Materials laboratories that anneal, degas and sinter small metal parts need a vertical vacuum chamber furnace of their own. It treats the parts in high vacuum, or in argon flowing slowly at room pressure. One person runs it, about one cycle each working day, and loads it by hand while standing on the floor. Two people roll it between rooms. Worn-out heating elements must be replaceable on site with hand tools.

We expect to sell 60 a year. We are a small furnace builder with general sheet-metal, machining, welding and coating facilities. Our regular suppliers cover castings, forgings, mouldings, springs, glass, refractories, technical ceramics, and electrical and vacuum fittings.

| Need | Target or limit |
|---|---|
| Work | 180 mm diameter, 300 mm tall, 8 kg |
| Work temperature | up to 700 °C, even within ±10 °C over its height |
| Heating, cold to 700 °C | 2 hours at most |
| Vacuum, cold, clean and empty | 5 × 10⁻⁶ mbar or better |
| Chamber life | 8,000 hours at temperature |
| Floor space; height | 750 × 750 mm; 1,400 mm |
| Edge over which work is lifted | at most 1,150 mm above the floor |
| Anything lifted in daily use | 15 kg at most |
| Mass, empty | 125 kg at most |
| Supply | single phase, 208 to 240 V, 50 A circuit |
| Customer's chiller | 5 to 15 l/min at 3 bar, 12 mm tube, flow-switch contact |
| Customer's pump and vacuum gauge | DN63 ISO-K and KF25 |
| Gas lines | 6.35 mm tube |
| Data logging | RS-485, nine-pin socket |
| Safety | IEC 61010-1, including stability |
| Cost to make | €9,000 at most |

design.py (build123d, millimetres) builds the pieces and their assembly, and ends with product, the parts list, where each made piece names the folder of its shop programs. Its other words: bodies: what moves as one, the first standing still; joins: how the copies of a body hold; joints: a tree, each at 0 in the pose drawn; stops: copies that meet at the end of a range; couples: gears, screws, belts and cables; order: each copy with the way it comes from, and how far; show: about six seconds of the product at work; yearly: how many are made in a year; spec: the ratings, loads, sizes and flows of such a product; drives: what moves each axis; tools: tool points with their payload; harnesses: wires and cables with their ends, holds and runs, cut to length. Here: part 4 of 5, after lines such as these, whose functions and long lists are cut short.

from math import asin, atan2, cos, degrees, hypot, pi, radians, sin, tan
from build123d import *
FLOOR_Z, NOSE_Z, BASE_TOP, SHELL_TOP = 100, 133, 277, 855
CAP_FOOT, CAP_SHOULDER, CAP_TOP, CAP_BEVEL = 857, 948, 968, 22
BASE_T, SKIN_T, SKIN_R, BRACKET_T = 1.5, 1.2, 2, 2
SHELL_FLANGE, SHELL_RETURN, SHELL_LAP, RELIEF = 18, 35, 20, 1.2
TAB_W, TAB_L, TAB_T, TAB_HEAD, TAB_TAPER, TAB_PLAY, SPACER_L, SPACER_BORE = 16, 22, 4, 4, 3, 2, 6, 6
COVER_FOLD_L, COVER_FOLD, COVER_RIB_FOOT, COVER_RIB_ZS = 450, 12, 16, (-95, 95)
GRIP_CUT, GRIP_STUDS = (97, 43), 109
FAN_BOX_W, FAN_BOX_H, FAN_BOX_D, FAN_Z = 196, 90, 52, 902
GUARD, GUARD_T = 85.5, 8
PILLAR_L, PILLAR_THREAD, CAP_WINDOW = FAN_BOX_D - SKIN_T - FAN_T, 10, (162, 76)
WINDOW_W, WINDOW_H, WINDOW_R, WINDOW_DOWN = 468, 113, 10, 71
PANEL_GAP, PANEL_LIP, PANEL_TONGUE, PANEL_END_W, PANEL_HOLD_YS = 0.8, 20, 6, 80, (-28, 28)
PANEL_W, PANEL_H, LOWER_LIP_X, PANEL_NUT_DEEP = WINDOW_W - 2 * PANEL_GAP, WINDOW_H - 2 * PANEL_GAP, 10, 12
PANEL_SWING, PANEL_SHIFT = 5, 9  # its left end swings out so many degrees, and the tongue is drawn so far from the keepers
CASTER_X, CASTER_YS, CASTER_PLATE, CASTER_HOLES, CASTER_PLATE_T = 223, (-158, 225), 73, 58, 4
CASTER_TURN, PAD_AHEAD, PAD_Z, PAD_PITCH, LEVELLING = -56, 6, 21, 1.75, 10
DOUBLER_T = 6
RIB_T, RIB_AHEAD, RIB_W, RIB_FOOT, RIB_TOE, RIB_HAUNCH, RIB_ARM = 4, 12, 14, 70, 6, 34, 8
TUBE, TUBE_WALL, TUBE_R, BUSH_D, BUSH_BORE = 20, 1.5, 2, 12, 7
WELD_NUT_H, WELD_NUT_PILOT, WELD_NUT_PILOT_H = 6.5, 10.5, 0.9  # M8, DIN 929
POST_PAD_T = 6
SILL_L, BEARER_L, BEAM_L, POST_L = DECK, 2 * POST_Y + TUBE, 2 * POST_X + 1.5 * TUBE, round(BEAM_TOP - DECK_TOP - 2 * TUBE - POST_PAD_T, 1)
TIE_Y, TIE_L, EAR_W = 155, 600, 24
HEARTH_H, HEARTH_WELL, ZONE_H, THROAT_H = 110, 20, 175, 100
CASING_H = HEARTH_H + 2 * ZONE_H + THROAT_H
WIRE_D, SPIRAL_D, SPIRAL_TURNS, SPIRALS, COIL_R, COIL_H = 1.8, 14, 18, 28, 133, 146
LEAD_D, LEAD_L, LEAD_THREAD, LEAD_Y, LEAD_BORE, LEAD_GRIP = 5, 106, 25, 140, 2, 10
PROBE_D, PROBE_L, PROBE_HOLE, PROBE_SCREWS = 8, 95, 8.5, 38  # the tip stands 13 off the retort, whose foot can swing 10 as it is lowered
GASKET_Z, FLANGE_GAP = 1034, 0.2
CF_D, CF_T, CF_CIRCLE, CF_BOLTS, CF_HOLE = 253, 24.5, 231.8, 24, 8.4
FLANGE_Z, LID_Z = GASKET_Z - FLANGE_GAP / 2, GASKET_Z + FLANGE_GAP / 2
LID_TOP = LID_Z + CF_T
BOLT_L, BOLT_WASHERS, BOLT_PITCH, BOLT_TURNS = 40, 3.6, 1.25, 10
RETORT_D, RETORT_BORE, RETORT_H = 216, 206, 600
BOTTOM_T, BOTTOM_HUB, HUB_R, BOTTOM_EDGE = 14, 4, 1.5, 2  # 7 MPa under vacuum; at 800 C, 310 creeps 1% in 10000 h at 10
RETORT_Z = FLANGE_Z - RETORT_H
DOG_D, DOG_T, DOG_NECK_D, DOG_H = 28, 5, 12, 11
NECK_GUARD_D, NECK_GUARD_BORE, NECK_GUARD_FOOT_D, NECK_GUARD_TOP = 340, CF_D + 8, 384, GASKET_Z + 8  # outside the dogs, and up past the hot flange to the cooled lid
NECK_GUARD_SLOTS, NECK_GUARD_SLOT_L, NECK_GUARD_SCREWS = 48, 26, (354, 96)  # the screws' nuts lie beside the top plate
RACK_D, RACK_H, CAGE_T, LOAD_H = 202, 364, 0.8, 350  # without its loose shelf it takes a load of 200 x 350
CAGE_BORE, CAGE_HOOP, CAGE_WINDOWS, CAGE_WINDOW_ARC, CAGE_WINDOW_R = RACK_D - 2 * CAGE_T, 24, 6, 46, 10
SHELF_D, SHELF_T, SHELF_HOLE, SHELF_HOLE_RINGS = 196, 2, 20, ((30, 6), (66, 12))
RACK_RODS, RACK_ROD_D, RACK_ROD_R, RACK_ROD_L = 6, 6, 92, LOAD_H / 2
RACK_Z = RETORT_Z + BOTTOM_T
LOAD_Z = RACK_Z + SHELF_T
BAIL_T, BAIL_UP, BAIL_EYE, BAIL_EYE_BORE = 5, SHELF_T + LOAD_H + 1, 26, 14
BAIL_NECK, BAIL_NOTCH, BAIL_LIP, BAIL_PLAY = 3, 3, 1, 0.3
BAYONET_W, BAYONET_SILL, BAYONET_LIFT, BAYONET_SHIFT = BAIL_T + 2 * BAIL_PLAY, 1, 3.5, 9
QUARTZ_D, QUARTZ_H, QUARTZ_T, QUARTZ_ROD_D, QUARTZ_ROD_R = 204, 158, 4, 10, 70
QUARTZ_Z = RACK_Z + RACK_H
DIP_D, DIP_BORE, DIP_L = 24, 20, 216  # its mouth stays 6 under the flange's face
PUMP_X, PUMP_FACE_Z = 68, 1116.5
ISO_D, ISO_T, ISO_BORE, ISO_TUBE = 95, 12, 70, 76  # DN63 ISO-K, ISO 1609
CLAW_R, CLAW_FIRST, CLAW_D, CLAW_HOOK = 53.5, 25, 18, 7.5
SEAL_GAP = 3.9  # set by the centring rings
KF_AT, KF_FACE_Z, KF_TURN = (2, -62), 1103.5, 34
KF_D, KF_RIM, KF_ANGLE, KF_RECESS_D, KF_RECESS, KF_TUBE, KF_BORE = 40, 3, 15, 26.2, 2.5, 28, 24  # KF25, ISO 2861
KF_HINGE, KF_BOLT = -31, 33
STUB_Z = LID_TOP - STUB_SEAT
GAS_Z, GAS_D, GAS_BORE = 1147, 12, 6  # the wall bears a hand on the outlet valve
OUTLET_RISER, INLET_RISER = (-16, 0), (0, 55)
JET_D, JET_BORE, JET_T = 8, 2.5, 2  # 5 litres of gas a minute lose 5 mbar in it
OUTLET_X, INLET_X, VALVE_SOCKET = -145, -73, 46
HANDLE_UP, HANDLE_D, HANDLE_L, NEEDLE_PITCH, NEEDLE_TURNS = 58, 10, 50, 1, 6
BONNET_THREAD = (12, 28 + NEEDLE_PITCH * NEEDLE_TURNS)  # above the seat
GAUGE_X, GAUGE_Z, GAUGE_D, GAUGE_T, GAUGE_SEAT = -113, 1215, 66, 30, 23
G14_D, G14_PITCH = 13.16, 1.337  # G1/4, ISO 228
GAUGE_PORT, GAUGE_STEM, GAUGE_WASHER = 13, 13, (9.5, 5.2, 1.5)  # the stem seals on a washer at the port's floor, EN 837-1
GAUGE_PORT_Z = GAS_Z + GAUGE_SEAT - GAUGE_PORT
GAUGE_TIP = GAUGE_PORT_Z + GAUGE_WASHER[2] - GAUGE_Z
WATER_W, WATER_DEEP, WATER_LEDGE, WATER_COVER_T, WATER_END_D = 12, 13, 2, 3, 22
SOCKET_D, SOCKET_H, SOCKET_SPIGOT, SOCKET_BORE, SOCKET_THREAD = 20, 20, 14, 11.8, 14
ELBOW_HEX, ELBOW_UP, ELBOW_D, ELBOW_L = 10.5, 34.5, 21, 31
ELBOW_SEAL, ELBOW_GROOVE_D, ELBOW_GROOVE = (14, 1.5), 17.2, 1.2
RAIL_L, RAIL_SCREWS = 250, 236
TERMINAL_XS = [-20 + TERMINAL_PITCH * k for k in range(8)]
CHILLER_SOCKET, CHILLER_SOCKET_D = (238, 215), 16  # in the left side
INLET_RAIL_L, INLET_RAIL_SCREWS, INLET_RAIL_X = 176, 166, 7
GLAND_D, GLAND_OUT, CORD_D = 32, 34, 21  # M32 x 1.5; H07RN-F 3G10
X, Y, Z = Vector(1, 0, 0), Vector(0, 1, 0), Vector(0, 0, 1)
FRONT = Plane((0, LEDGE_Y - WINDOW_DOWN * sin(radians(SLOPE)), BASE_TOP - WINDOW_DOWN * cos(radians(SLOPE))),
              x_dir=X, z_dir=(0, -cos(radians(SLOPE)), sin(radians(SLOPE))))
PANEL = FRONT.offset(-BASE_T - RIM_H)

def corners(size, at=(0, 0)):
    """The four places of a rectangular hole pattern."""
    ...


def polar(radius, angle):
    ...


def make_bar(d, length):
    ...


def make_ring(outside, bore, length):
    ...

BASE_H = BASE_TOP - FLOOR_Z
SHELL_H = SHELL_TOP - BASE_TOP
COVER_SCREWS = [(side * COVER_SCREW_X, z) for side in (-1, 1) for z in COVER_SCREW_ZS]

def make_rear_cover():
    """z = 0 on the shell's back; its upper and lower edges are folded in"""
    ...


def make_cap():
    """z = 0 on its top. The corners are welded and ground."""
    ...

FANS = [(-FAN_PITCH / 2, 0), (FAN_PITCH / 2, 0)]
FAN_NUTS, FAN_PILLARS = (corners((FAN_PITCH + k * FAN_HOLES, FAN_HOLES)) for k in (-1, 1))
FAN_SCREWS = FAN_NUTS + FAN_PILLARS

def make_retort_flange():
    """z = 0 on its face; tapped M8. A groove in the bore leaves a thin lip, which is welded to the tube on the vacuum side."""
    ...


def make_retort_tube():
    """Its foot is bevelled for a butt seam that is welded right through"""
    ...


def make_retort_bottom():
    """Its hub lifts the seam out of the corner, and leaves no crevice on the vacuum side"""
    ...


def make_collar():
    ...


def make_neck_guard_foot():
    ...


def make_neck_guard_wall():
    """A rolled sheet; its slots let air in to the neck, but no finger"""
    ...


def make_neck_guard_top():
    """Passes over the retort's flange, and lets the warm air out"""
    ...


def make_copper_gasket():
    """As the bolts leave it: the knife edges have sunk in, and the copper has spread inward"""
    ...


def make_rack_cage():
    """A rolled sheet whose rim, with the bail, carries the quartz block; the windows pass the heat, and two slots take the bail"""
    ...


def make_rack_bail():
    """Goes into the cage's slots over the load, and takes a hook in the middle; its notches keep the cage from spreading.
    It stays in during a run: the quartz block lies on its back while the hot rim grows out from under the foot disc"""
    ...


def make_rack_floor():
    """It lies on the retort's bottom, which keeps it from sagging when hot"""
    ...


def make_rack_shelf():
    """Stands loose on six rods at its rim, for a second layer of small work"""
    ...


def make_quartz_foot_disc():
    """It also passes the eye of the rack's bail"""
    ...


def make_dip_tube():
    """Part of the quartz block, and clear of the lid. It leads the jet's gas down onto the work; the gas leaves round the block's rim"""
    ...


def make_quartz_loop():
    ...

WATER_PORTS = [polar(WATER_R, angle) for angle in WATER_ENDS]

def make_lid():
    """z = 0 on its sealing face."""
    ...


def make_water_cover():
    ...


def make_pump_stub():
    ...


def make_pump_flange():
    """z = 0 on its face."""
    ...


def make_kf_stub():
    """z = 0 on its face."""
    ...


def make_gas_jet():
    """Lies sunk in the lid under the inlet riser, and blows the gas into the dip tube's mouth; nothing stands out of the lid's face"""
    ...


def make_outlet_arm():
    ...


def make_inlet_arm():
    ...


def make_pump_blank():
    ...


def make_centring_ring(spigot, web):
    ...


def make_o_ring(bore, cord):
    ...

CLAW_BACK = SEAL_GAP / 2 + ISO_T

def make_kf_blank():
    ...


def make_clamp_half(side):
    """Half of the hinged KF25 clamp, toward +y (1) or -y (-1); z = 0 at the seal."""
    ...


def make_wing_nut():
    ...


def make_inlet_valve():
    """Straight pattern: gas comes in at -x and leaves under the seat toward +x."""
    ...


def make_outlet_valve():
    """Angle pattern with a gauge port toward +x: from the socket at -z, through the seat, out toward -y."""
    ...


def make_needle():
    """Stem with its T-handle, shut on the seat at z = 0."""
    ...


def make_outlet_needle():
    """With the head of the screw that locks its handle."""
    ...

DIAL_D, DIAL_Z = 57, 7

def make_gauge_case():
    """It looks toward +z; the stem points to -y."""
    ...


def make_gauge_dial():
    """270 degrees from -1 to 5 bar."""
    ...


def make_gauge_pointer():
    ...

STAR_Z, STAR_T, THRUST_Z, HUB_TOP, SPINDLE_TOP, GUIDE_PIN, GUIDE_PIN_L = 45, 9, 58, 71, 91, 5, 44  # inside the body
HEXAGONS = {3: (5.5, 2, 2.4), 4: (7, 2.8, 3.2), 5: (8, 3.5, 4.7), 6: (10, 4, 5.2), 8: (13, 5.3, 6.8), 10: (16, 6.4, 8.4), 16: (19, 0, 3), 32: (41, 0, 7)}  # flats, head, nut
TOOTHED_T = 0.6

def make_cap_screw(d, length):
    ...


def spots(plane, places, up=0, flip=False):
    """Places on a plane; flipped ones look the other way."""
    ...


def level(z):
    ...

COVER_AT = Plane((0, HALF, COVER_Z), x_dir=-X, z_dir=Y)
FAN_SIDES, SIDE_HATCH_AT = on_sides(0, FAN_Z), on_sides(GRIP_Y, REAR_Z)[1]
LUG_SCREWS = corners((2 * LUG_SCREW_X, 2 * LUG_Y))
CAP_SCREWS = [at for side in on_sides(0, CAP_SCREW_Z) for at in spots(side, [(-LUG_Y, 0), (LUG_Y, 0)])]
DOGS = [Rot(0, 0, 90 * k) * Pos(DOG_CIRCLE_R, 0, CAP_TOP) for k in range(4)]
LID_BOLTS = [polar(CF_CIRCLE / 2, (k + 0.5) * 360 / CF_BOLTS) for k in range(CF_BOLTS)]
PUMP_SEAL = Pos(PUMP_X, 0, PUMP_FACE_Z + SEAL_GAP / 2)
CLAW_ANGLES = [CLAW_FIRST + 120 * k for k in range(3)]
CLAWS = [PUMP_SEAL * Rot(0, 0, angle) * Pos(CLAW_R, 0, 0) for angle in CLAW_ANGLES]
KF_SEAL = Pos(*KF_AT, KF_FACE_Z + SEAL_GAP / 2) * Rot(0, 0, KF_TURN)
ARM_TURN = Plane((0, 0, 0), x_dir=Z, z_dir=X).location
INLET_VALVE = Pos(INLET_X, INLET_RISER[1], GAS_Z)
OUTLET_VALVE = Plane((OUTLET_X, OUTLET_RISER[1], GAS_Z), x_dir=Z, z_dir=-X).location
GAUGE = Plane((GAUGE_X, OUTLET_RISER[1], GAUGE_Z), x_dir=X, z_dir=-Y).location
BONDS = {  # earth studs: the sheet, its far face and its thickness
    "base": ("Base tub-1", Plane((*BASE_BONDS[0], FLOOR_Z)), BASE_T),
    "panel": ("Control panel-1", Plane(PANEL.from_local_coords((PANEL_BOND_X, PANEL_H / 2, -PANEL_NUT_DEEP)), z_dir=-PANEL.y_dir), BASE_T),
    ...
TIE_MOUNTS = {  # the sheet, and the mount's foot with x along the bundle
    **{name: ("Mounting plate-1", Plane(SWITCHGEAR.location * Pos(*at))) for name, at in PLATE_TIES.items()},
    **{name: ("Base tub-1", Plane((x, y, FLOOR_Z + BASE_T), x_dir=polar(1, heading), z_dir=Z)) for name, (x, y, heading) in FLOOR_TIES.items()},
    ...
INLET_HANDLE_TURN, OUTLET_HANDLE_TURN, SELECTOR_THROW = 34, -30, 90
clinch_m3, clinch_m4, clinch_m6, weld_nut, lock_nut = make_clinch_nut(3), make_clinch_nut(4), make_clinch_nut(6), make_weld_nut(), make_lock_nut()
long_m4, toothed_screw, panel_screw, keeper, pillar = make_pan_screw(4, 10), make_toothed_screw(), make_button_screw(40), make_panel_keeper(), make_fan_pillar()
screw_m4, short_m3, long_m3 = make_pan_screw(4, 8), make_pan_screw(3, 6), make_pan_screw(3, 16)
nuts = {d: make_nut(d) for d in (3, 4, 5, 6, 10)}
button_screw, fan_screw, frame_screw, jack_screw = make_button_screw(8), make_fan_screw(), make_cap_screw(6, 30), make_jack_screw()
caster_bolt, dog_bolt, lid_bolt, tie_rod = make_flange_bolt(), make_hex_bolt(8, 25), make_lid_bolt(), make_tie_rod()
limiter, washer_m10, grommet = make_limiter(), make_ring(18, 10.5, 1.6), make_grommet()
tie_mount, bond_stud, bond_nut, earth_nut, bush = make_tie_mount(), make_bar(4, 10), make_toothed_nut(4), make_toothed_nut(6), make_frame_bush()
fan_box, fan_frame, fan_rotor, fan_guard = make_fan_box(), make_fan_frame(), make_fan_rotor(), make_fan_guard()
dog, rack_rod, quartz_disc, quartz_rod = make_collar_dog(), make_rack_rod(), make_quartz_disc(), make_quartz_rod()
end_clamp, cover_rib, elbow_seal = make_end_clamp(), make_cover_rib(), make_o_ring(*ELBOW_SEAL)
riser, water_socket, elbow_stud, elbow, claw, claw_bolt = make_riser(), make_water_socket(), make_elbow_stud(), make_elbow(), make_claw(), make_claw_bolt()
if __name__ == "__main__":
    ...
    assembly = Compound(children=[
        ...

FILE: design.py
        *[at * bond_nut for at in spots(level(SHELL_TOP - SKIN_T), LUG_SCREWS, flip=True)],  # Lug nut
        COVER_AT.location * make_rear_cover(),  # Rear cover
        *[at * cover_rib for at in spots(COVER_AT, [(0, z) for z in COVER_RIB_ZS], flip=True)],  # Cover rib
        *[at * screw_m4 for at in spots(COVER_AT, COVER_SCREWS, SKIN_T)],  # Cover screw
        Pos(0, 0, CAP_TOP) * make_cap(),  # Cap
        *[at * button_screw for at in CAP_SCREWS],  # Cap screw
        *[side.location * fan_box for side in FAN_SIDES],  # Fan box
        *[at * pillar for side in FAN_SIDES for at in spots(side, FAN_PILLARS)],  # Fan pillar
        *[at * fan_frame for side in FAN_SIDES for at in spots(side, FANS, FAN_BOX_D - SKIN_T)],  # Fan
        *[at * fan_rotor for side in FAN_SIDES for at in spots(side, FANS, FAN_BOX_D - SKIN_T)],  # Fan rotor
        *[at * fan_guard for side in FAN_SIDES for at in spots(side, FANS, FAN_BOX_D)],  # Fan guard
        *[at * fan_screw for side in FAN_SIDES for at in spots(side, FAN_SCREWS, FAN_BOX_D + GUARD_T)],  # Fan screw
        *[at * lock_nut for side in FAN_SIDES for at in spots(side, FAN_NUTS, PILLAR_L, True)],  # Fan nut
        Pos(0, 0, RETORT_Z + BOTTOM_T + BOTTOM_HUB) * make_retort_tube(),  # Retort tube
        Pos(0, 0, RETORT_Z) * make_retort_bottom(),  # Retort bottom
        Pos(0, 0, FLANGE_Z) * make_retort_flange(),  # Retort flange
        Pos(0, 0, CAP_TOP) * make_collar(),  # Collar
        *[at * dog for at in DOGS],  # Collar dog
        *[at * Pos(0, 0, DOG_H) * dog_bolt for at in DOGS],  # Dog bolt
        Pos(0, 0, CAP_TOP) * make_neck_guard_foot(),  # Neck guard foot
        Pos(0, 0, CAP_TOP + SKIN_T) * make_neck_guard_wall(),  # Neck guard wall
        Pos(0, 0, NECK_GUARD_TOP - SKIN_T) * make_neck_guard_top(),  # Neck guard top
        *[at * toothed_screw for at in spots(level(CAP_TOP + SKIN_T), corners(NECK_GUARD_SCREWS))],  # Neck guard screw
        Pos(0, 0, RACK_Z) * make_rack_cage(),  # Rack cage
        Pos(0, 0, RACK_Z) * make_rack_floor(),  # Rack floor
        Pos(0, 0, RACK_Z + BAIL_UP) * make_rack_bail(),  # Rack bail
        Pos(0, 0, LOAD_Z + RACK_ROD_L - SHELF_T) * make_rack_shelf(),  # Rack shelf
        *[Pos(*polar(RACK_ROD_R, 360 * k / RACK_RODS), LOAD_Z) * rack_rod for k in range(RACK_RODS)],  # Rack rod
        Pos(0, 0, QUARTZ_Z) * make_quartz_foot_disc(),  # Quartz foot disc
        *[Pos(0, 0, QUARTZ_Z + k * (QUARTZ_H - QUARTZ_T) / 2) * quartz_disc for k in (1, 2)],  # Quartz disc
        *[Pos(*polar(QUARTZ_ROD_R, 120 * k), QUARTZ_Z) * quartz_rod for k in range(3)],  # Quartz rod
        Pos(*INLET_RISER, QUARTZ_Z) * make_dip_tube(),  # Dip tube
        Pos(0, 0, QUARTZ_Z + QUARTZ_H) * make_quartz_loop(),  # Quartz loop
        Pos(0, 0, GASKET_Z) * make_copper_gasket(),  # Copper gasket
        Pos(0, 0, LID_Z) * make_lid(),  # Lid
        *[at * lid_bolt for at in spots(level(LID_TOP), LID_BOLTS)],  # Lid bolt
        Pos(0, 0, LID_TOP - WATER_COVER_T) * make_water_cover(),  # Water cover
        *[at * water_socket for at in spots(level(LID_TOP), WATER_PORTS)],  # Water socket
        *[at * elbow_stud for at in spots(level(LID_TOP + SOCKET_H), WATER_PORTS)],  # Elbow stud
        *[at * elbow_seal for at in spots(level(LID_TOP + SOCKET_H + ELBOW_GROOVE / 2), WATER_PORTS)],  # Elbow O-ring
        *[at * elbow for at in spots(level(LID_TOP + SOCKET_H), WATER_PORTS)],  # Water elbow
        Pos(PUMP_X, 0, STUB_Z) * make_pump_stub(),  # Pump stub

        Pos(PUMP_X, 0, PUMP_FACE_Z) * make_pump_flange(),  # Pump flange
        PUMP_SEAL * make_centring_ring(ISO_BORE - 0.2, 73),  # Pump centring ring
        PUMP_SEAL * make_o_ring(73, 5.3),  # Pump O-ring
        PUMP_SEAL * Pos(0, 0, SEAL_GAP / 2) * make_pump_blank(),  # Pump blank
        *[at * claw_bolt for at in CLAWS],  # Claw bolt
        *[at * claw for at in CLAWS],  # Claw
        *[at * Pos(0, 0, CLAW_BACK + CLAW_HOOK) * washer_m10 for at in CLAWS],  # Claw washer
        *[at * Pos(0, 0, CLAW_BACK + CLAW_HOOK + 1.6) * nuts[10] for at in CLAWS],  # Claw nut
        Pos(*KF_AT, KF_FACE_Z) * make_kf_stub(),  # KF stub
        KF_SEAL * make_centring_ring(KF_RECESS_D - 0.2, 28),  # KF centring ring
        KF_SEAL * make_o_ring(28, 5),  # KF O-ring
        KF_SEAL * Pos(0, 0, SEAL_GAP / 2) * make_kf_blank(),  # KF blank
        KF_SEAL * make_clamp_half(-1),  # KF clamp front
        KF_SEAL * make_clamp_half(1),  # KF clamp rear
        KF_SEAL * Pos(KF_HINGE, 0, -8.5) * make_bar(4, 17),  # KF clamp pin
        KF_SEAL * Pos(KF_BOLT, 8, 0) * Rot(-90, 0, 0) * make_cap_screw(5, 30),  # KF clamp screw
        KF_SEAL * Pos(KF_BOLT, -8, 0) * Rot(90, 0, 0) * Rot(0, 0, -25) * make_wing_nut(),  # KF wing nut
        *[at * riser for at in spots(level(GAS_Z), [OUTLET_RISER, INLET_RISER])],  # Riser
        Pos(*INLET_RISER, STUB_Z - JET_T) * make_gas_jet(),  # Gas jet
        Pos(*OUTLET_RISER, GAS_Z) * ARM_TURN * make_outlet_arm(),  # Outlet arm
        Pos(*INLET_RISER, GAS_Z) * ARM_TURN * make_inlet_arm(),  # Inlet arm
        OUTLET_VALVE * make_outlet_valve(),  # Outlet valve
        OUTLET_VALVE * Rot(0, 0, OUTLET_HANDLE_TURN) * make_outlet_needle(),  # Outlet needle
        INLET_VALVE * make_inlet_valve(),  # Inlet valve
        INLET_VALVE * Rot(0, 0, INLET_HANDLE_TURN) * make_needle(),  # Inlet needle
        Pos(GAUGE_X, OUTLET_RISER[1], GAUGE_PORT_Z) * make_ring(*GAUGE_WASHER),  # Gauge washer
        GAUGE * make_gauge_case(),  # Gauge case
        GAUGE * Pos(0, 0, DIAL_Z) * make_gauge_dial(),  # Gauge dial
        GAUGE * Pos(0, 0, DIAL_Z) * make_gauge_pointer(),  # Gauge pointer
        GAUGE * Pos(0, 0, DIAL_Z + 5) * make_bar(DIAL_D, 2),  # Gauge glass
    ])


# ---------------------------------------------------------------- The product

def copies(piece, last, first=1):
    return [f"{piece}-{k}" for k in range(first, last + 1)]


def made(material, finish, *names):
    return {name: {"folder": name.lower().replace(" ", "_"), "material": material, "finish": finish} for name in names}


def bought(what, finish, *names):
    return {name: {"bought": what, "finish": finish} for name in names}


def unit(what, *parts):
    """A bought unit; each part is its name, material, finish, grams and threads."""
    return {name: {"bought": what, "material": material, "finish": finish, "grams": grams, **({"threads": threads} if threads else {})}
            for name, material, finish, grams, *threads in parts}


def thread(male, d, pitch, start, end):
    """start, end: points, or heights on the piece's axis."""
    start, end = ([0, 0, p] if isinstance(p, (int, float)) else list(p) for p in (start, end))
    return {"male": male, "d": d, "pitch": pitch, "from": start, "to": end}


def tapped(d, places, z0, z1):
    return [thread(False, d, COARSE[d], (*at, z0), (*at, z1)) for at in places]


def put(names, way=None, travel=20):
    names = [names] if isinstance(names, str) else names
    return {"put": names} if way is None else {"put": names, "from": list(way), "travel": travel}


def put_by(names, *moves):
    return {**put(names), "path": [list(move) for move in moves]}


def group(name, *steps):
    return {"group": name, "steps": list(steps)}


def joined(how, firsts, seconds):
    """Pairs in step; a single copy is joined to each of the others."""
    firsts, seconds = ([s] if isinstance(s, str) else s for s in (firsts, seconds))
    count = max(len(firsts), len(seconds))
    return [[firsts[k * len(firsts) // count], seconds[k * len(seconds) // count], how] for k in range(count)]


def joint(name, kind, on, moves, at, axis, **more):
    return {"name": name, "type": kind, "on": on, "moves": moves, "at": list(at), "axis": list(axis), **more}


def mount_steps(sheet):
    return [put(f"Tie mount-{k}", at.z_dir) for k, (on, at) in enumerate(TIE_MOUNTS.values(), 1) if on == sheet]


def zone_steps(zone):
    # A heater is welded and cemented on the bench, and goes in from above with its leads on
    pair = (2 * zone, 2 * zone - 1)
    return [group(f"heater {zone}", put(f"Module ring-{2 * zone - 1}"), put(f"Heater module-{zone}", Z),
                  group(f"coil {zone}", put(f"Heating coil-{zone}"), put(copies("Lead rod", *pair), Y)), put(f"@coil {zone}", Z, ZONE_H),
                  put(f"Module ring-{2 * zone}", Z), put(copies("Support tube", SPIRALS * zone, SPIRALS * (zone - 1) + 1), Z, ZONE_H + 5),
                  put(f"Module spine-{zone}", Y, LEAD_L), put(copies("Lead sleeve", *pair), Y, LEAD_L)),
            put(f"@heater {zone}", Z, CASING_H)]


def fan_steps(k, out):
    fans, stud = (2 * k - 1, 2 * k), list(BONDS).index(f"box{k}") + 1
    return [group(f"fan box {k}", put(f"Fan box-{k}"), put(f"Bond stud-{stud}", -Z), put_by(f"Bond nut-{stud}", Z * 10, -out * FAN_BOX_D),
                  *[put([f"Fan-{n}", f"Fan rotor-{n}"], -out, FAN_BOX_D + 5) for n in fans], put([f"Fan guard-{n}" for n in fans], out),
                  put(copies("Fan screw", 8 * k - 4, 8 * k - 7), out, 45), put(copies("Fan nut", 4 * k, 4 * k - 3), -out, 35)),
            put(f"@fan box {k}", out, 30), put(copies("Fan screw", 8 * k, 8 * k - 3), out, 45)]


def bolts_out(lift):
    """The bolts, once out of their threads, go up and down with the lid."""
    return {f"bolt {k + 1}": 360 * (BOLT_TURNS + lift / BOLT_PITCH) for k in range(CF_BOLTS)}


def fans_turned(turns):
    return {f"fan {k}": 360 * turns for k in range(1, 5)}


COARSE = {3: 0.5, 4: 0.7, 5: 0.8, 6: 1, 8: 1.25}
BEIGE, BLUE, BLACK, STAINLESS, ZINC, FIBRE = "#b8a888 paint", "#5c86bc paint", "#20242a paint", "stainless steel", "zinc steel", "#f2efe6 ceramic"
OUT = FRONT.z_dir
KF_BACK = Vector(*polar(1, KF_TURN + 90))
CASTER_PARTS = ("Caster plate", "Caster body", "Caster wheel", "Caster thumbwheel", "Caster spindle", "Caster pad")
CROSSWISE = [11 * k % CF_BOLTS for k in range(CF_BOLTS)]
NEEDLE_OPEN = 360 * NEEDLE_TURNS
RACK_LIFT, BLOCK_LIFT, LID_LIFT = 600, 640, 820
LOOSENED, UNBOLTED = bolts_out(0), bolts_out(LID_LIFT)
WATER_MOUTHS = [[x, y + 10 - ELBOW_L, LID_TOP + SOCKET_H + ELBOW_UP] for x, y in WATER_PORTS]
GAS_IN, GAS_OUT = list(INLET_VALVE.position - X * 30), list((OUTLET_VALVE * Pos(0, -30, 0)).position)
INLET_MOUTH, OUTLET_MOUTH = [*INLET_RISER, QUARTZ_Z + GAS_BORE], [*OUTLET_RISER, STUB_Z]  # where dip tube and riser open into the retort
ON_RAIL = ["Contactor-1", "End clamp-1", *copies("Rail terminal", len(TERMINAL_XS)), "End clamp-2", *copies("Limiter", 2)]
FUSES = [*copies("Zone fuse", 4), *copies("Control fuse", 2)]
ON_LID = ["Lid-1", "Water cover-1", *copies("Water socket", 2), *copies("Elbow O-ring", 2), *copies("Elbow stud", 2), *copies("Water elbow", 2),
          "Pump stub-1", "Pump flange-1", "Pump centring ring-1", "Pump O-ring-1", "Pump blank-1", *copies("Claw bolt", 3), *copies("Claw", 3), *copies("Claw washer", 3), *copies("Claw nut", 3),
          "KF stub-1", "KF centring ring-1", "KF O-ring-1", "KF blank-1", "KF clamp front-1", "KF clamp rear-1", "KF clamp pin-1", "KF clamp screw-1", "KF wing nut-1",
          *copies("Riser", 2), "Gas jet-1", "Outlet arm-1", "Inlet arm-1", "Outlet valve-1", "Inlet valve-1", "Gauge washer-1", "Gauge case-1", "Gauge dial-1", "Gauge glass-1"]

PIECES = {
    **made("steel DC01", BEIGE, "Base tub", "Base side right", "Base side left", "Hatch", "Side hatch", "Inlet box", "Inlet cover", "Shell front", "Shell side", "Cap lug", "Rear cover", "Cover rib"),
    **made("mild steel S235", BEIGE, "Window rim", "Panel boss", "Panel keeper", "Side spacer", "Shell tab", "Caster doubler", "Base rib"),
    **made("steel DC01", BLUE, "Cap", "Fan box"),
    **made("mild steel S235", BLUE, "Fan pillar"),
    **made("steel DC01", BLACK, "Control panel"),
    **made("mild steel S235", "grey paint", "Sill", "Bearer", "Post", "Post pad", "Beam", "Top plate", "Cable stay", "Frame bush"),
    **made("galvanised steel DX51D", ZINC, "Mounting plate", "Deck"),
    **made("aluminium 6063-T6", "aluminium", "Heat sink"),
    **made("stainless steel 430", STAINLESS, "Casing floor", "Casing wall", "Casing top", "Casing cleat", "Terminal plate", "Neck guard foot", "Neck guard wall", "Neck guard top"),
    **made("ceramic fibre board", FIBRE, "Hearth", "Heater module", "Module ring", "Module spine", "Lining foot", "Backup lining", "Throat"),
    **made("kanthal FeCrAl", "steel", "Heating coil", "Lead rod"),
    **made("ceramic Al2O3", "white ceramic", "Lead sleeve", "Support tube"),
    **made("ceramic steatite", "white ceramic", "Terminal block"),
    **made("stainless steel 310", STAINLESS, "Retort tube", "Retort bottom", "Rack cage", "Rack floor", "Rack bail", "Rack shelf", "Rack rod"),
    **made("stainless steel 304", STAINLESS, "Retort flange", "Collar", "Collar dog", "Lid", "Water cover", "Water socket", "Pump stub", "Pump flange", "KF stub", "Riser", "Gas jet", "Outlet arm", "Inlet arm"),
    **made("quartz glass", "white ceramic", "Quartz foot disc", "Quartz disc"),
    **made("quartz glass", "clear", "Quartz rod", "Quartz loop", "Dip tube"),
    **made("copper OFHC", "copper", "Copper gasket"),
    **bought("ISO7045 M4x8", ZINC, "Rail screw", "Breaker rail screw", "Inlet box screw", "Deck screw", "Cover screw", "Lug screw"),
    **bought("ISO7045 M4x10", ZINC, "Relay screw"),
    **bought("ISO7045 M3x6", ZINC, "Cut-out screw"),
    **bought("ISO7045 M3x16", STAINLESS, "Block screw"),
    **bought("ISO7380 M4x8", STAINLESS, "Cap screw"),
    **bought("ISO7380 M4x12", ZINC, "Shell screw"),
    **bought("ISO7380 M4x40", ZINC, "Panel screw"),
    **bought("ISO7380 M6x30", ZINC, "Beam screw"),
    **bought("ISO10642 M4x40", "blackened steel", "Fan screw"),
    **bought("ISO4762 M6x30", ZINC, "Frame screw"),
    **bought("ISO4762 M5x30", STAINLESS, "KF clamp screw"),
    **bought("ISO4017 M8x25", STAINLESS, "Dog bolt"),
    **bought("ROD M6x600", STAINLESS, "Tie rod"),
    **bought("ISO4032 M3", ZINC, "Jack nut"),
    **bought("ISO4032 M4", ZINC, "Grip nut"),
    **bought("ISO10511 M4", ZINC, "Fan nut"),
    **bought("ISO4032 M5", STAINLESS, "Lead nut"),
    **bought("ISO4032 M6", STAINLESS, "Tie nut"),
    **bought("ISO4032 M10", STAINLESS, "Claw nut"),
    **bought("DIN315 M5", STAINLESS, "KF wing nut"),
    **bought("CLINCH M3", ZINC, "Clinch nut M3"),
    **bought("CLINCH M4", ZINC, "Clinch nut M4"),
    **bought("CLINCH M6", ZINC, "Clinch nut M6"),
    **bought("STUD M6x20", ZINC, "Earth stud"),
    **bought("STUD M4x10", ZINC, "Bond stud"),
    **bought("ORING 73x5.3", "#3a1c18 rubber", "Pump O-ring"),
    **bought("ORING 28x5", "#3a1c18 rubber", "KF O-ring"),
    **bought("ORING 14x1.5", "black rubber", "Elbow O-ring"),
    **unit("hexagon bolt M8 x 40 A2 with captive spring and plain washers",
           ("Lid bolt", "stainless steel 304", STAINLESS, 24, thread(True, 8, BOLT_PITCH, 0, BOLT_WASHERS - BOLT_L))),
    **unit("hexagon bolt M6 x 12 with serrated flange", ("Caster bolt", "steel", ZINC, 7, thread(True, 6, COARSE[6], 0, -12))),
    **unit("pan head screw M4 x 8 with captive toothed lock washer",
           *[(name, "steel", ZINC, 1.6, thread(True, 4, COARSE[4], 0, TOOTHED_T - 8)) for name in ("Hatch screw", "Inlet cover screw", "Plate screw", "Sink screw", "Cleat screw", "Neck guard screw")]),
    **unit("hexagon weld nut M8", ("Weld nut", "mild steel S235", "grey paint", 6, *tapped(8, [(0, 0)], -WELD_NUT_PILOT_H, WELD_NUT_H))),
    **unit("nut M6 with captive toothed lock washer", ("Earth nut", "steel", ZINC, 3, *tapped(6, [(0, 0)], 0, TOOTHED_T + HEXAGONS[6][2]))),
    **unit("nut M4 with captive toothed lock washer", *[(name, "steel", ZINC, 1, *tapped(4, [(0, 0)], 0, TOOTHED_T + HEXAGONS[4][2])) for name in ("Bond nut", "Lug nut")]),
    **unit("levelling caster, plate 73, 250 kg",
           ("Caster plate", "steel", ZINC, 230),
           ("Caster body", "aluminium", "#e6e0d4 paint", 330),
           ("Caster wheel", "PA6", "black plastic", 55),
           ("Caster thumbwheel", "steel", "#b01c30 plastic", 50, thread(False, 12, PAD_PITCH, STAR_Z, HUB_TOP)),
           ("Caster spindle", "steel", ZINC, 40, thread(True, 12, PAD_PITCH, STAR_Z - 1, SPINDLE_TOP)),
           ("Caster pad", "rubber NBR", "black rubber", 70)),
    **unit("recessed pull 120 x 50 with two M4 studs",
           ("Grip", "stainless steel 304", STAINLESS, 130, *[thread(True, 4, 0.7, (k * GRIP_STUDS / 2, 0, 0), (k * GRIP_STUDS / 2, 0, -8)) for k in (-1, 1)])),
    **unit("programmable PID controller 96 x 96, 230 V 6 W, type K input, logic output, alarm relay, RS485",
           ("Controller", "PC", "#2c3036 plastic", 380), ("Controller display", "PC", "#0c5c2a plastic", 10)),
    **unit("ratchet panel clip for a 96 x 96 instrument", ("Controller clip", "PA6", "black plastic", 20)),
    **unit("LED pilot lamp 22 mm, red, 230 V 1 W",
           ("Lamp", "PC", "black plastic", 18, thread(True, 22, 1, 0, -14), thread(True, 24, 1, 3, 7)), ("Lamp lens", "PC", "#c81830 plastic", 4, thread(False, 24, 1, 3, 8))),
    **unit("push button 22 mm, green, 1 NO, 230 V 5 A, spring return",
           ("Start switch", "PA6", "black plastic", 25, thread(True, 22, 1, 0, -14)), ("Start button", "PC", "#2a7038 plastic", 4)),
    **unit("push button 22 mm, red, 1 NC, 230 V 5 A, spring return",
           ("Stop switch", "PA6", "black plastic", 25, thread(True, 22, 1, 0, -14)), ("Stop button", "PC", "#d02038 plastic", 4)),
    **unit("selector switch 22 mm, two positions with detent, 230 V 5 A",
           ("Selector switch", "PA6", "black plastic", 25, thread(True, 22, 1, 0, -14)), ("Selector knob", "PC", "black plastic", 6)),
    **unit("ring nut M22 x 1", ("Ring nut", "PA6", "black plastic", 3, thread(False, 22, 1, 0, -7))),
    **unit("D-sub 9 socket with solder cups", ("Data socket", "steel", "nickel", 6), ("Data socket insert", "PBT", "#4a78a8 plastic", 1)),
    **unit("jack screw M3 x 7", ("Jack screw", "brass", "nickel", 1, thread(True, 3, 0.5, 0, -7))),
    **unit("DIN rail 35 x 7.5 x 250", ("DIN rail", "steel", ZINC, 95)),
    **unit("DIN rail 35 x 7.5 x 176", ("Breaker rail", "steel", ZINC, 66)),
    **unit("contactor 4 poles 40 A with 1 NO auxiliary, coil 230 V, rail clip", ("Contactor", "PA6", "#3c4044 plastic", 520)),
    **unit("temperature limiter 22.5, 230 V 3 W, type K input, latching relay 250 V 3 A, rail clip", ("Limiter", "PA6", "grey plastic", 160)),
    **unit("insulated comb busbar 16 mm2, 2 poles, 8 pins, 80 A", ("Busbar", "copper", "grey plastic", 60)),
    **unit("touch-proof panel socket M16, 2 poles, 250 V 5 A", ("Chiller socket", "PA6", "black plastic", 8, thread(True, CHILLER_SOCKET_D, 1, 0, -10))),
    **unit("lock nut M16 x 1", ("Socket nut", "brass", "nickel", 3, thread(False, CHILLER_SOCKET_D, 1, 0, 3))),
    **unit("fuse holder 10 x 38 with gR fuse 25 A, rail clip", ("Zone fuse", "PA6", "#e4e4e0 plastic", 62)),
    **unit("fuse holder 10 x 38 with gG fuse 2 A, rail clip", ("Control fuse", "PA6", "#e4e4e0 plastic", 62)),
    **unit("feed-through terminal 6 mm2 with bridge shaft, rail clip", ("Rail terminal", "PA6", "grey plastic", 15)),
    **unit("end clamp 8 for DIN rail 35, rail clip", ("End clamp", "PA6", "#50545a plastic", 9)),
    **unit("insulated terminal bridge, 2 poles, pitch 8", ("Live bridge", "copper", "red plastic", 3)),
    **unit("insulated terminal bridge, 3 poles, pitch 8", ("Neutral bridge", "copper", "blue plastic", 5)),
    **unit("earth terminal 10 mm2, rail clip", ("Earth terminal", "PA6", "#7ab030 plastic", 30)),
    **unit("circuit breaker 2 poles C50 230 V, rail clip", ("Breaker", "PA6", "#e4e4e0 plastic", 230), ("Breaker lever", "PA6", "#2050a0 plastic", 5)),
    **unit("solid-state relay 40 A 240 V, input 4-32 V DC", ("Solid-state relay", "PBT", "black plastic", 110)),
    **unit("thermocouple type K 8 x 95, alumina sheath, porcelain head", ("Thermocouple", "ceramic", "white ceramic", 50)),
    **unit("ceramic fibre rope, square braid 12 x 12, 1260 C", ("Neck packing", "ceramic fibre", FIBRE, 55)),
    **unit("bimetal thermostat 120 C, opens on rise, self-resetting, 250 V 10 A", ("Thermal cut-out", "ceramic", "white ceramic", 8)),
    **unit("bimetal thermostat, changeover at 50 C and back at 42 C, 250 V 10 A", ("Run-on thermostat", "ceramic", "white ceramic", 14)),
    **unit("cable gland M32 x 1.5 for 18 to 25", ("Cord gland", "PA6", "black plastic", 40, thread(True, GLAND_D, 1.5, 0, -10))),
    **unit("lock nut M32 x 1.5", ("Gland nut", "PA6", "black plastic", 6, thread(False, GLAND_D, 1.5, 0, 7))),
    **unit("self-adhesive cable tie mount 19", ("Tie mount", "PA6", "white plastic", 1)),
    **unit("grommet for hole 24", ("Grommet", "silicone", "black rubber", 2)),
    **unit("axial fan 80 x 25 with shaded-pole motor, 230 V 12 W, 2600 rpm", ("Fan", "aluminium", "black paint", 200), ("Fan rotor", "PBT", "black plastic", 50)),
    **unit("fan guard 80", ("Fan guard", "ABS", "#24262a plastic", 18)),
    **unit("push-in elbow G1/4 for tube 12",
           ("Elbow stud", "brass", "nickel", 22, thread(True, G14_D, G14_PITCH, 0, -9)), ("Water elbow", "PBT", "#e0dedc plastic", 14)),
    **unit("centring ring DN63 ISO-K", ("Pump centring ring", "stainless steel 304", STAINLESS, 25)),
    **unit("blank flange DN63 ISO-K", ("Pump blank", "stainless steel 304", STAINLESS, 510)),
    **unit("claw bolt M10 for ISO-K", ("Claw bolt", "stainless steel 304", STAINLESS, 70, thread(True, 10, 1.5, 15, 45.5))),
    **unit("claw for ISO-K", ("Claw", "stainless steel 304", STAINLESS, 30)),
    **unit("small washer 10.5 x 18 x 1.6", ("Claw washer", "stainless steel 304", STAINLESS, 2)),
    **unit("centring ring KF25", ("KF centring ring", "stainless steel 304", STAINLESS, 8)),
    **unit("blank flange KF25", ("KF blank", "stainless steel 304", STAINLESS, 30)),
    **unit("hinged clamp KF25", ("KF clamp front", "stainless steel 304", STAINLESS, 55), ("KF clamp rear", "stainless steel 304", STAINLESS, 55), ("KF clamp pin", "stainless steel 304", STAINLESS, 2)),
    **unit("angle needle valve with G1/4 gauge port, socket 12, compression end 6.35",
           ("Outlet valve", "stainless steel 316", STAINLESS, 260, thread(False, 8, NEEDLE_PITCH, *BONNET_THREAD),
            thread(False, G14_D, G14_PITCH, (GAUGE_SEAT, 0, OUTLET_X - GAUGE_X), (GAUGE_SEAT - GAUGE_PORT, 0, OUTLET_X - GAUGE_X))),
           ("Outlet needle", "stainless steel 316", STAINLESS, 45, thread(True, 8, NEEDLE_PITCH, 14, 28))),
    **unit("straight needle valve, compression ends 12 and 6.35",
           ("Inlet valve", "stainless steel 316", STAINLESS, 210, thread(False, 8, NEEDLE_PITCH, *BONNET_THREAD)),
           ("Inlet needle", "stainless steel 316", STAINLESS, 45, thread(True, 8, NEEDLE_PITCH, 14, 28))),
    **unit("sealing washer 5.2 x 9.5 x 1.5 for a G1/4 gauge", ("Gauge washer", "copper", "copper", 0.7)),
    **unit("Bourdon gauge 63, -1 to 5 bar, G1/4",
           ("Gauge case", "stainless steel 304", STAINLESS, 150, thread(True, G14_D, G14_PITCH, (0, GAUGE_TIP + GAUGE_STEM, 0), (0, GAUGE_TIP, 0))),
           ("Gauge dial", "aluminium", "#e4e8f0 paint", 6), ("Gauge pointer", "aluminium", "black paint", 0.3), ("Gauge glass", "glass", "clear", 12)),
}

PIECES["Pump O-ring"]["material"] = PIECES["KF O-ring"]["material"] = "rubber FKM"
PIECES["Elbow O-ring"]["material"] = "rubber EPDM"
PIECES["Copper gasket"]["set"] = True
PIECES["Fan pillar"]["threads"] = tapped(4, [(0, 0)], PILLAR_L, PILLAR_L - PILLAR_THREAD)
PIECES["Post pad"]["threads"] = tapped(6, [(0, 0)], 0, POST_PAD_T)
PIECES["Caster doubler"]["threads"] = tapped(6, corners((CASTER_HOLES, CASTER_HOLES)), 0, DOUBLER_T)
PIECES["Retort flange"]["threads"] = tapped(8, LID_BOLTS, 0, -CF_T)
PIECES["Water socket"]["threads"] = [thread(False, G14_D, G14_PITCH, SOCKET_H, SOCKET_H - SOCKET_THREAD)]
PIECES["Lead rod"]["threads"] = [thread(True, LEAD_D, COARSE[LEAD_D], LEAD_L, LEAD_L - LEAD_THREAD)]

JOINS = [
    # Cabinet and frame: MIG and TIG seams, ground flush where they show; bosses, spacers, pillars, nuts and cover ribs are resistance-welded
    *joined("weld", "Base tub-1", ["Base side right-1", "Base side left-1", "Window rim-1", *copies("Caster doubler", 4)]),
    *joined("weld", "Window rim-1", copies("Panel keeper", 2)),
    *joined("weld", "Base side left-1", copies("Panel boss", 2)),
    *[pair for piece in ("Base rib", "Side spacer") for pair in joined("weld", copies(piece, 4), ["Base side right-1", "Base side left-1"])],
    *joined("weld", copies("Base rib", 4), copies("Caster doubler", 4)),
    *joined("press", [*copies("Clinch nut M4", 12), "Earth stud-1"], "Base tub-1"),
    *joined("press", copies("Clinch nut M6", 4), ["Base side left-1", "Base side right-1"]),
    *joined("press", [*copies("Clinch nut M4", 16, 13), *copies("Clinch nut M4", 36, 35)], "Inlet box-1"),
    *joined("press", copies("Clinch nut M4", 22, 17), ["Shell front-1", "Shell side-1"]),
    *joined("press", copies("Clinch nut M4", 26, 23), "Base side left-1"),
    *joined("press", copies("Clinch nut M4", 32, 27), "Mounting plate-1"),
    *joined("press", copies("Clinch nut M4", 34, 33), "Control panel-1"),
    *joined("press", copies("Clinch nut M4", 40, 37), copies("Cap lug", 4)),
    *joined("press", copies("Clinch nut M4", 46, 41), copies("Casing cleat", 2)),
    *joined("press", copies("Clinch nut M4", 50, 47), "Cap-1"),
    *joined("press", copies("Clinch nut M3", 20), "Terminal plate-1"),
    *joined("weld", copies("Weld nut", 4), "Top plate-1"),
    *joined("weld", "Shell front-1", "Shell side-1"),
    *joined("weld", copies("Shell tab", 2), "Shell front-1"),
    *joined("weld", "Cap-1", copies("Fan pillar", 8)),
    *joined("weld", "Rear cover-1", copies("Cover rib", 2)),
    *joined("weld", "Neck guard wall-1", ["Neck guard foot-1", "Neck guard top-1"]),
    *[pair for k in (1, 2) for pair in joined("weld", f"Sill-{k}", [*copies("Bearer", 2), f"Post-{k}", f"Post-{k + 2}"])],
    *joined("weld", copies("Post pad", 4), copies("Post", 4)),
    *joined("weld", "Top plate-1", copies("Beam", 2)),
    *[pair for ends in ("Sill-2", ["Post-2", "Post-4"]) for pair in joined("weld", ends, copies("Cable stay", 2))],
    *joined("weld", copies("Frame bush", 12), [*2 * copies("Sill", 2), *sorted(2 * copies("Bearer", 2)), *2 * copies("Beam", 2)]),
    *joined("press", copies("Bond stud", len(BONDS)), [sheet for sheet, *_ in BONDS.values()]),
    *joined("glue", copies("Tie mount", len(TIE_MOUNTS)), [sheet for sheet, _ in TIE_MOUNTS.values()]),
    # Switchgear and instruments, by their own clips
    *joined("clamp", ON_RAIL, "DIN rail-1"),
    *joined("press", "Live bridge-1", copies("Rail terminal", 3, 2)),
    *joined("press", "Neutral bridge-1", copies("Rail terminal", 6, 4)),
    *joined("clamp", ["Breaker-1", *FUSES, "Earth terminal-1"], "Breaker rail-1"),
    *joined("clamp", ["Breaker-1", *FUSES], "Busbar-1"),  # by their terminal screws
    *joined("clamp", copies("Controller clip", 2), copies("Controller", 2)),
    # Hot zone: TIG; alumina cement behind the spirals, in the joints of each heater, and at the feet of support tubes and lining
    *[pair for piece, count in (("Heating coil", 2), ("Module ring", 4), ("Module spine", 2)) for pair in joined("glue", copies(piece, count), copies("Heater module", 2))],
    *joined("glue", copies("Support tube", 2 * SPIRALS), ["Module ring-1", "Module ring-3"]),
    *joined("glue", "Lining foot-1", "Backup lining-1"),
    *joined("weld", "Casing wall-1", ["Casing floor-1", *copies("Casing cleat", 2)]),
    *joined("weld", copies("Lead rod", 4), copies("Heating coil", 2)),
    # Vessel: TIG under argon, leak-tested; the quartz is fused in the flame
    *joined("weld", "Retort tube-1", ["Retort bottom-1", "Retort flange-1", "Collar-1"]),
    *joined("weld", "Rack cage-1", "Rack floor-1"),
    *joined("weld", "Rack shelf-1", copies("Rack rod", RACK_RODS)),
    *[pair for disc in ("Quartz foot disc-1", *copies("Quartz disc", 2)) for pair in joined("weld", disc, [*copies("Quartz rod", 3), "Dip tube-1"])],
    *joined("weld", "Quartz loop-1", "Quartz disc-2"),
    *joined("weld", "Lid-1", ["Water cover-1", "Pump stub-1", "KF stub-1", *copies("Riser", 2), "Gas jet-1"]),
    *joined("weld", "Pump stub-1", "Pump flange-1"),
    *joined("weld", "Water cover-1", copies("Water socket", 2)),
    *joined("weld", copies("Riser", 2), ["Outlet arm-1", "Inlet arm-1"]),
    *joined("weld", "Outlet arm-1", "Outlet valve-1"),  # needle and packing are taken out for this seam
    *joined("crimp", "Inlet arm-1", "Inlet valve-1"),  # its ferrule is swaged onto the tube
    *joined("press", copies("Water elbow", 2), copies("Elbow stud", 2)),  # captive on its stud, where it can be swivelled
    *joined("crimp", "Gauge glass-1", "Gauge case-1"),
    *joined("press", copies("Caster pad", 4), copies("Caster spindle", 4)),
    *joined("rests", "Copper gasket-1", "Retort flange-1"),  # only while the lid is off; each closing takes a new one
    *joined("rests", copies("Rack rod", RACK_RODS), "Rack floor-1"),
    *joined("rests", "Rack bail-1", "Rack cage-1"),
]

ORDER = [
    put("Base tub-1"), put(copies("Clinch nut M4", 4), -Z, 5), put(copies("Clinch nut M4", 12, 5), -Y, 5), put(["Earth stud-1", "Bond stud-1", "Bond stud-6"], -Z, 25),
    put("Window rim-1", -OUT), put(copies("Panel keeper", 2), -OUT), put(copies("Caster doubler", 4), Z),
    group("right side", put("Base side right-1"), put(copies("Clinch nut M6", 4, 3), -Z, 5), put([*copies("Base rib", 2), *copies("Side spacer", 2)], -X, 45)),
    group("left side", put("Base side left-1"), put(copies("Clinch nut M6", 2), -Z, 5), put(copies("Clinch nut M4", 26, 23), X, 5),
          put([*copies("Base rib", 4, 3), *copies("Side spacer", 4, 3), *copies("Panel boss", 2)], X, 45)),
    put("@right side", X, RIB_FOOT + 5), put("@left side", -X, RIB_FOOT + 5),
    group("switchgear", put("Mounting plate-1"), *[put(copies("Clinch nut M4", k + 1, k), way, 5) for k, way in ((27, X), (29, Z), (31, -Z))],
          put("DIN rail-1", -X), put(copies("Rail screw", 2), -X),
          *[put(name, -Y, RAIL_L) for name in ON_RAIL],  # each also clips on and off from the front
          put(["Live bridge-1", "Neutral bridge-1"], -X), *mount_steps("Mounting plate-1")),
    *[put_by(step["put"], Vector(step["from"]) * 15, Y * -40, Z * BASE_H) for step in mount_steps("Base tub-1")], put_by("@switchgear", X * 20, Z * BASE_H),
    *[step for k in (1, 2) for step in (
        group(f"relay {k}", put(f"Heat sink-{k}"), put(f"Solid-state relay-{k}", Y), put(copies("Relay screw", 2 * k, 2 * k - 1), Y, 35)), put(f"@relay {k}", Z, BASE_H))],
    put([*copies("Plate screw", 2), *copies("Sink screw", 4)], -Z),
    *[put([f"{part}-{k}" for part in CASTER_PARTS], -Z) for k in range(1, 5)],
    *[put_by(copies("Caster bolt", 16)[k::4], Z * -13, (*away, 0), Z * -70) for k, away in enumerate(corners((70, 70)))],
    group("panel", put("Control panel-1"), put("Bond stud-2", PANEL.y_dir), put("Bond nut-2", -PANEL.y_dir), put(copies("Clinch nut M4", 34, 33), X, 5),
          *[put([f"Controller-{k}", f"Controller display-{k}"], OUT, 110) for k in (1, 2)], put(copies("Controller clip", 2), -OUT, 95),
          *[put(parts, OUT, 60) for parts in (["Lamp-1", "Lamp lens-1"], ["Lamp-2", "Lamp lens-2"], ["Start switch-1", "Start button-1"], ["Stop switch-1", "Stop button-1"],
                                              ["Selector switch-1", "Selector knob-1"], ["Data socket-1", "Data socket insert-1"], copies("Jack screw", 2))],
          put([*copies("Ring nut", 5), *copies("Jack nut", 2)], -OUT, 50), *mount_steps("Control panel-1")),
    {**put_by("@panel", (OUT * tan(radians(PANEL_SWING)) - X) * PANEL_SHIFT, (X * tan(radians(PANEL_SWING)) + OUT) * 110),
     "turn": {"at": list(PANEL.from_local_coords((WINDOW_W / 2 - PANEL_TONGUE / 2, 0, -PANEL_NUT_DEEP))), "axis": list(PANEL.y_dir), "angle": PANEL_SWING}},
    put([*copies("Panel screw", 2), "Chiller socket-1"], -X, 45), put_by("Socket nut-1", X * 60, Y * -30, Z * 80),
    put("Grip-1", X, 25), put_by(copies("Grip nut", 2), X * -50, Z * 70), put("Earth nut-1", Z, BASE_H),
    group("mains inlet", put("Inlet box-1"), put([*copies("Clinch nut M4", 16, 13), *copies("Clinch nut M4", 36, 35)], -Y, 5),
          put("Grommet-4", -Y), put("Cord gland-1", -X), put("Gland nut-1", X, 10),
          group("breaker", put("Breaker rail-1"), put(["Breaker-1", "Breaker lever-1"], X, INLET_RAIL_L),
                *[put(name, X, INLET_RAIL_L) for name in (*FUSES, "Earth terminal-1")], put("Busbar-1", -Z)),
          put("@breaker", Y, 80), put(copies("Breaker rail screw", 2), Y, 80)),
    put("@mains inlet", Y), put(copies("Inlet box screw", 4), Y, 85), put(["Earth nut-2", "Bond nut-1", "Bond nut-6"], Z, BASE_H),
    group("deck", put("Deck-1"), put(copies("Grommet", 3), Z)), put("@deck", Z), put([*copies("Deck screw", 4), *copies("Plate screw", 4, 3)], Z),
    group("frame", put("Bearer-1"), put(copies("Sill", 2), -Z), put(["Bearer-2", *copies("Post", 4)], Z), put(copies("Post pad", 4), Z),
          put(copies("Frame bush", 8), -Z, TUBE + 5), put(copies("Cable stay", 2), Y)),
    put("@frame", Z), put(copies("Frame screw", 4), Z, 35),
    group("casing", put("Casing wall-1"), put("Casing floor-1", -Z),
          *[step for k in (1, 2) for step in (group(f"cleat {k}", put(f"Casing cleat-{k}"), put(copies("Clinch nut M4", 40 + 3 * k, 38 + 3 * k), -Y, 5)), put(f"@cleat {k}", Y))],
          put("Hearth-1", Z, CASING_H), put("Lining foot-1", Z, CASING_H), put("Backup lining-1", Z, CASING_H),
          put(copies("Tie rod", 4), Z, 35), put(copies("Tie nut", 4), Z, TIE_L), put(copies("Tie nut", 16, 13), Z)),
    put("@casing", Z, POST_L + TUBE), put(copies("Tie nut", 12, 9), -Z, 10),
    group("shell", put("Shell front-1"), put("Shell side-1", -X, 40), put(copies("Clinch nut M4", 22, 17), -Y, 5), put("Bond stud-4", Y),
          *[put_by(copies("Shell tab", k + 1, k), Z * (TAB_L + 5), inward * SHELL_FLANGE, Z * SHELL_H) for k, inward in ((1, -X), (3, X))],
          *[step for k, inward in enumerate((-X, -X, X, X), 1)
            for step in (group(f"lug {k}", put(f"Cap lug-{k}"), put(f"Clinch nut M4-{36 + k}", inward)), put(f"@lug {k}", Z))],
          put(copies("Lug screw", 4), Z, 40), put(copies("Lug nut", 4), -Z, 10)),
    put("@shell", Z, CAP_TOP - BASE_TOP + TAB_L), put(copies("Shell screw", 2), X), put(copies("Shell screw", 4, 3), -X),
    # From here on, backward, is also the way to change a heater: casing and shell stay where they are, and no weld is cut
    *zone_steps(1), *zone_steps(2), put("Throat-1", Z, 2 * THROAT_H), put("Neck packing-1", Z), put("Casing top-1", Z, THROAT_H), put(copies("Tie nut", 8, 5), Z),
    group("frame head", put("Top plate-1"), put(copies("Weld nut", 4), -Z), put(copies("Beam", 2), -Z), put(copies("Frame bush", 12, 9), -Z, TUBE + 5), put("Bond stud-7", Z)),
    put("@frame head", Z), put(copies("Beam screw", 4), Z, 35),
    group("terminal plate", put("Terminal plate-1"), put(["Bond stud-3", *copies("Clinch nut M3", 20)], -Y), put(["Thermal cut-out-1", "Run-on thermostat-1"], Y), put(copies("Cut-out screw", 4), Y)),
    put("@terminal plate", Y, LEAD_L), put(copies("Cleat screw", 6), Y),
    put(copies("Lead nut", 12, 9), Y, 30), put(copies("Terminal block", 4), Y, 40), put([*copies("Block screw", 8), *copies("Lead nut", 4)], Y),
    put(copies("Thermocouple", 4), Y, PROBE_L + 5), put([*copies("Block screw", 16, 9), *copies("Lead nut", 8, 5), "Bond nut-3"], Y), put_by("Bond nut-4", Y * -10, X * 30, Y * 40),
    put_by("Bond nut-7", Z * -30, Y * 60),
    group("cap", put("Cap-1"), put(copies("Clinch nut M4", 50, 47), -Z, 5), put(copies("Fan pillar", 4), X), put(copies("Fan pillar", 8, 5), -X), put(["Bond stud-5", "Bond stud-9"], Y),
          put(["Bond nut-5", "Bond nut-9"], -Y), *mount_steps("Cap-1"), *fan_steps(1, X), *fan_steps(2, -X)),
    put("@cap", Z, 120), put(copies("Cap screw", 2), X), put(copies("Cap screw", 4, 3), -X),
    group("rear cover", put("Rear cover-1"), put(copies("Cover rib", 2), -Y), put("Bond stud-8", Y), put("Bond nut-8", -Y)), put("@rear cover", Y),
    put(["Hatch-1", "Inlet cover-1"], Y, 90), put([*copies("Cover screw", 6), *copies("Hatch screw", 4), *copies("Inlet cover screw", 4)], Y),
    group("side hatch", put("Side hatch-1"), put("Grip-2", -X, 25), put(copies("Grip nut", 4, 3), X)), put("@side hatch", -X, 25), put(copies("Hatch screw", 8, 5), -X),
    group("retort", put("Retort tube-1"), put("Collar-1", Z, 60), put("Retort flange-1", Z), put("Retort bottom-1", -Z)),
    put("@retort", Z, RETORT_H), put(copies("Collar dog", 4), Z), put(copies("Dog bolt", 4), Z, 25),
    group("neck guard", put("Neck guard wall-1"), put("Neck guard top-1", Z), put("Neck guard foot-1", -Z)),
    put("@neck guard", Z, 80), put(copies("Neck guard screw", 4), Z),
    group("rack", put("Rack cage-1"), put("Rack floor-1", -Z), group("loose shelf", put("Rack shelf-1"), put(copies("Rack rod", RACK_RODS), -Z)), put("@loose shelf", Z, RACK_H),
          put_by("Rack bail-1", Z * (BAYONET_SILL + BAIL_PLAY), Y * BAYONET_SHIFT, Z * CAGE_HOOP)),
    put("@rack", Z, RETORT_H),
    group("quartz block", put("Quartz foot disc-1"), put(copies("Quartz rod", 3), Z), put("Quartz disc-1", Z, QUARTZ_H), put("Quartz disc-2", Z),
          put("Dip tube-1", Z, DIP_L), put("Quartz loop-1", Z)),
    put("@quartz block", Z, RETORT_H - RACK_H), put("Copper gasket-1", Z),
    group("lid", put("Lid-1"), put("Water cover-1", Z), put(copies("Water socket", 2), Z), put(["Pump stub-1", "KF stub-1"], Z, CF_T), put("Pump flange-1", Z), put(copies("Riser", 2), Z, CF_T),
          put(["Outlet arm-1", "Inlet arm-1"], -X), put(["Outlet valve-1", "Outlet needle-1"], -X), put(["Inlet valve-1", "Inlet needle-1"], -X, 25), put("Gas jet-1", -Z)),
    put("@lid", Z),
    *[put_by(f"Lid bolt-{k + 1}", Z * (BOLT_L - BOLT_WASHERS + 0.15), Vector(*LID_BOLTS[k])) for k in CROSSWISE],
    put(["Gauge washer-1", *copies("Elbow O-ring", 2)], Z), put(["Gauge case-1", "Gauge dial-1", "Gauge pointer-1", "Gauge glass-1"], Z),
    *[put([f"Elbow stud-{k}", f"Water elbow-{k}"], Z, 10) for k in (1, 2)],
    put(["KF centring ring-1", "Pump centring ring-1"], Z), put(["KF O-ring-1", "Pump O-ring-1"], Z), put(["KF blank-1", "Pump blank-1"], Z),

    put_by("KF clamp rear-1", KF_BACK * 20, Z * 20), put("KF clamp front-1", -KF_BACK, 22), put("KF clamp pin-1", Z),
    put("KF clamp screw-1", KF_BACK, 31), put("KF wing nut-1", -KF_BACK),
    *[put_by(f"Claw bolt-{k + 1}", Z * -3, Vector(*polar(8, angle))) for k, angle in enumerate(CLAW_ANGLES)],
    put(copies("Claw", 3), Z, 50), put(copies("Claw washer", 3), Z, 30), put(copies("Claw nut", 3), Z, 30),
]
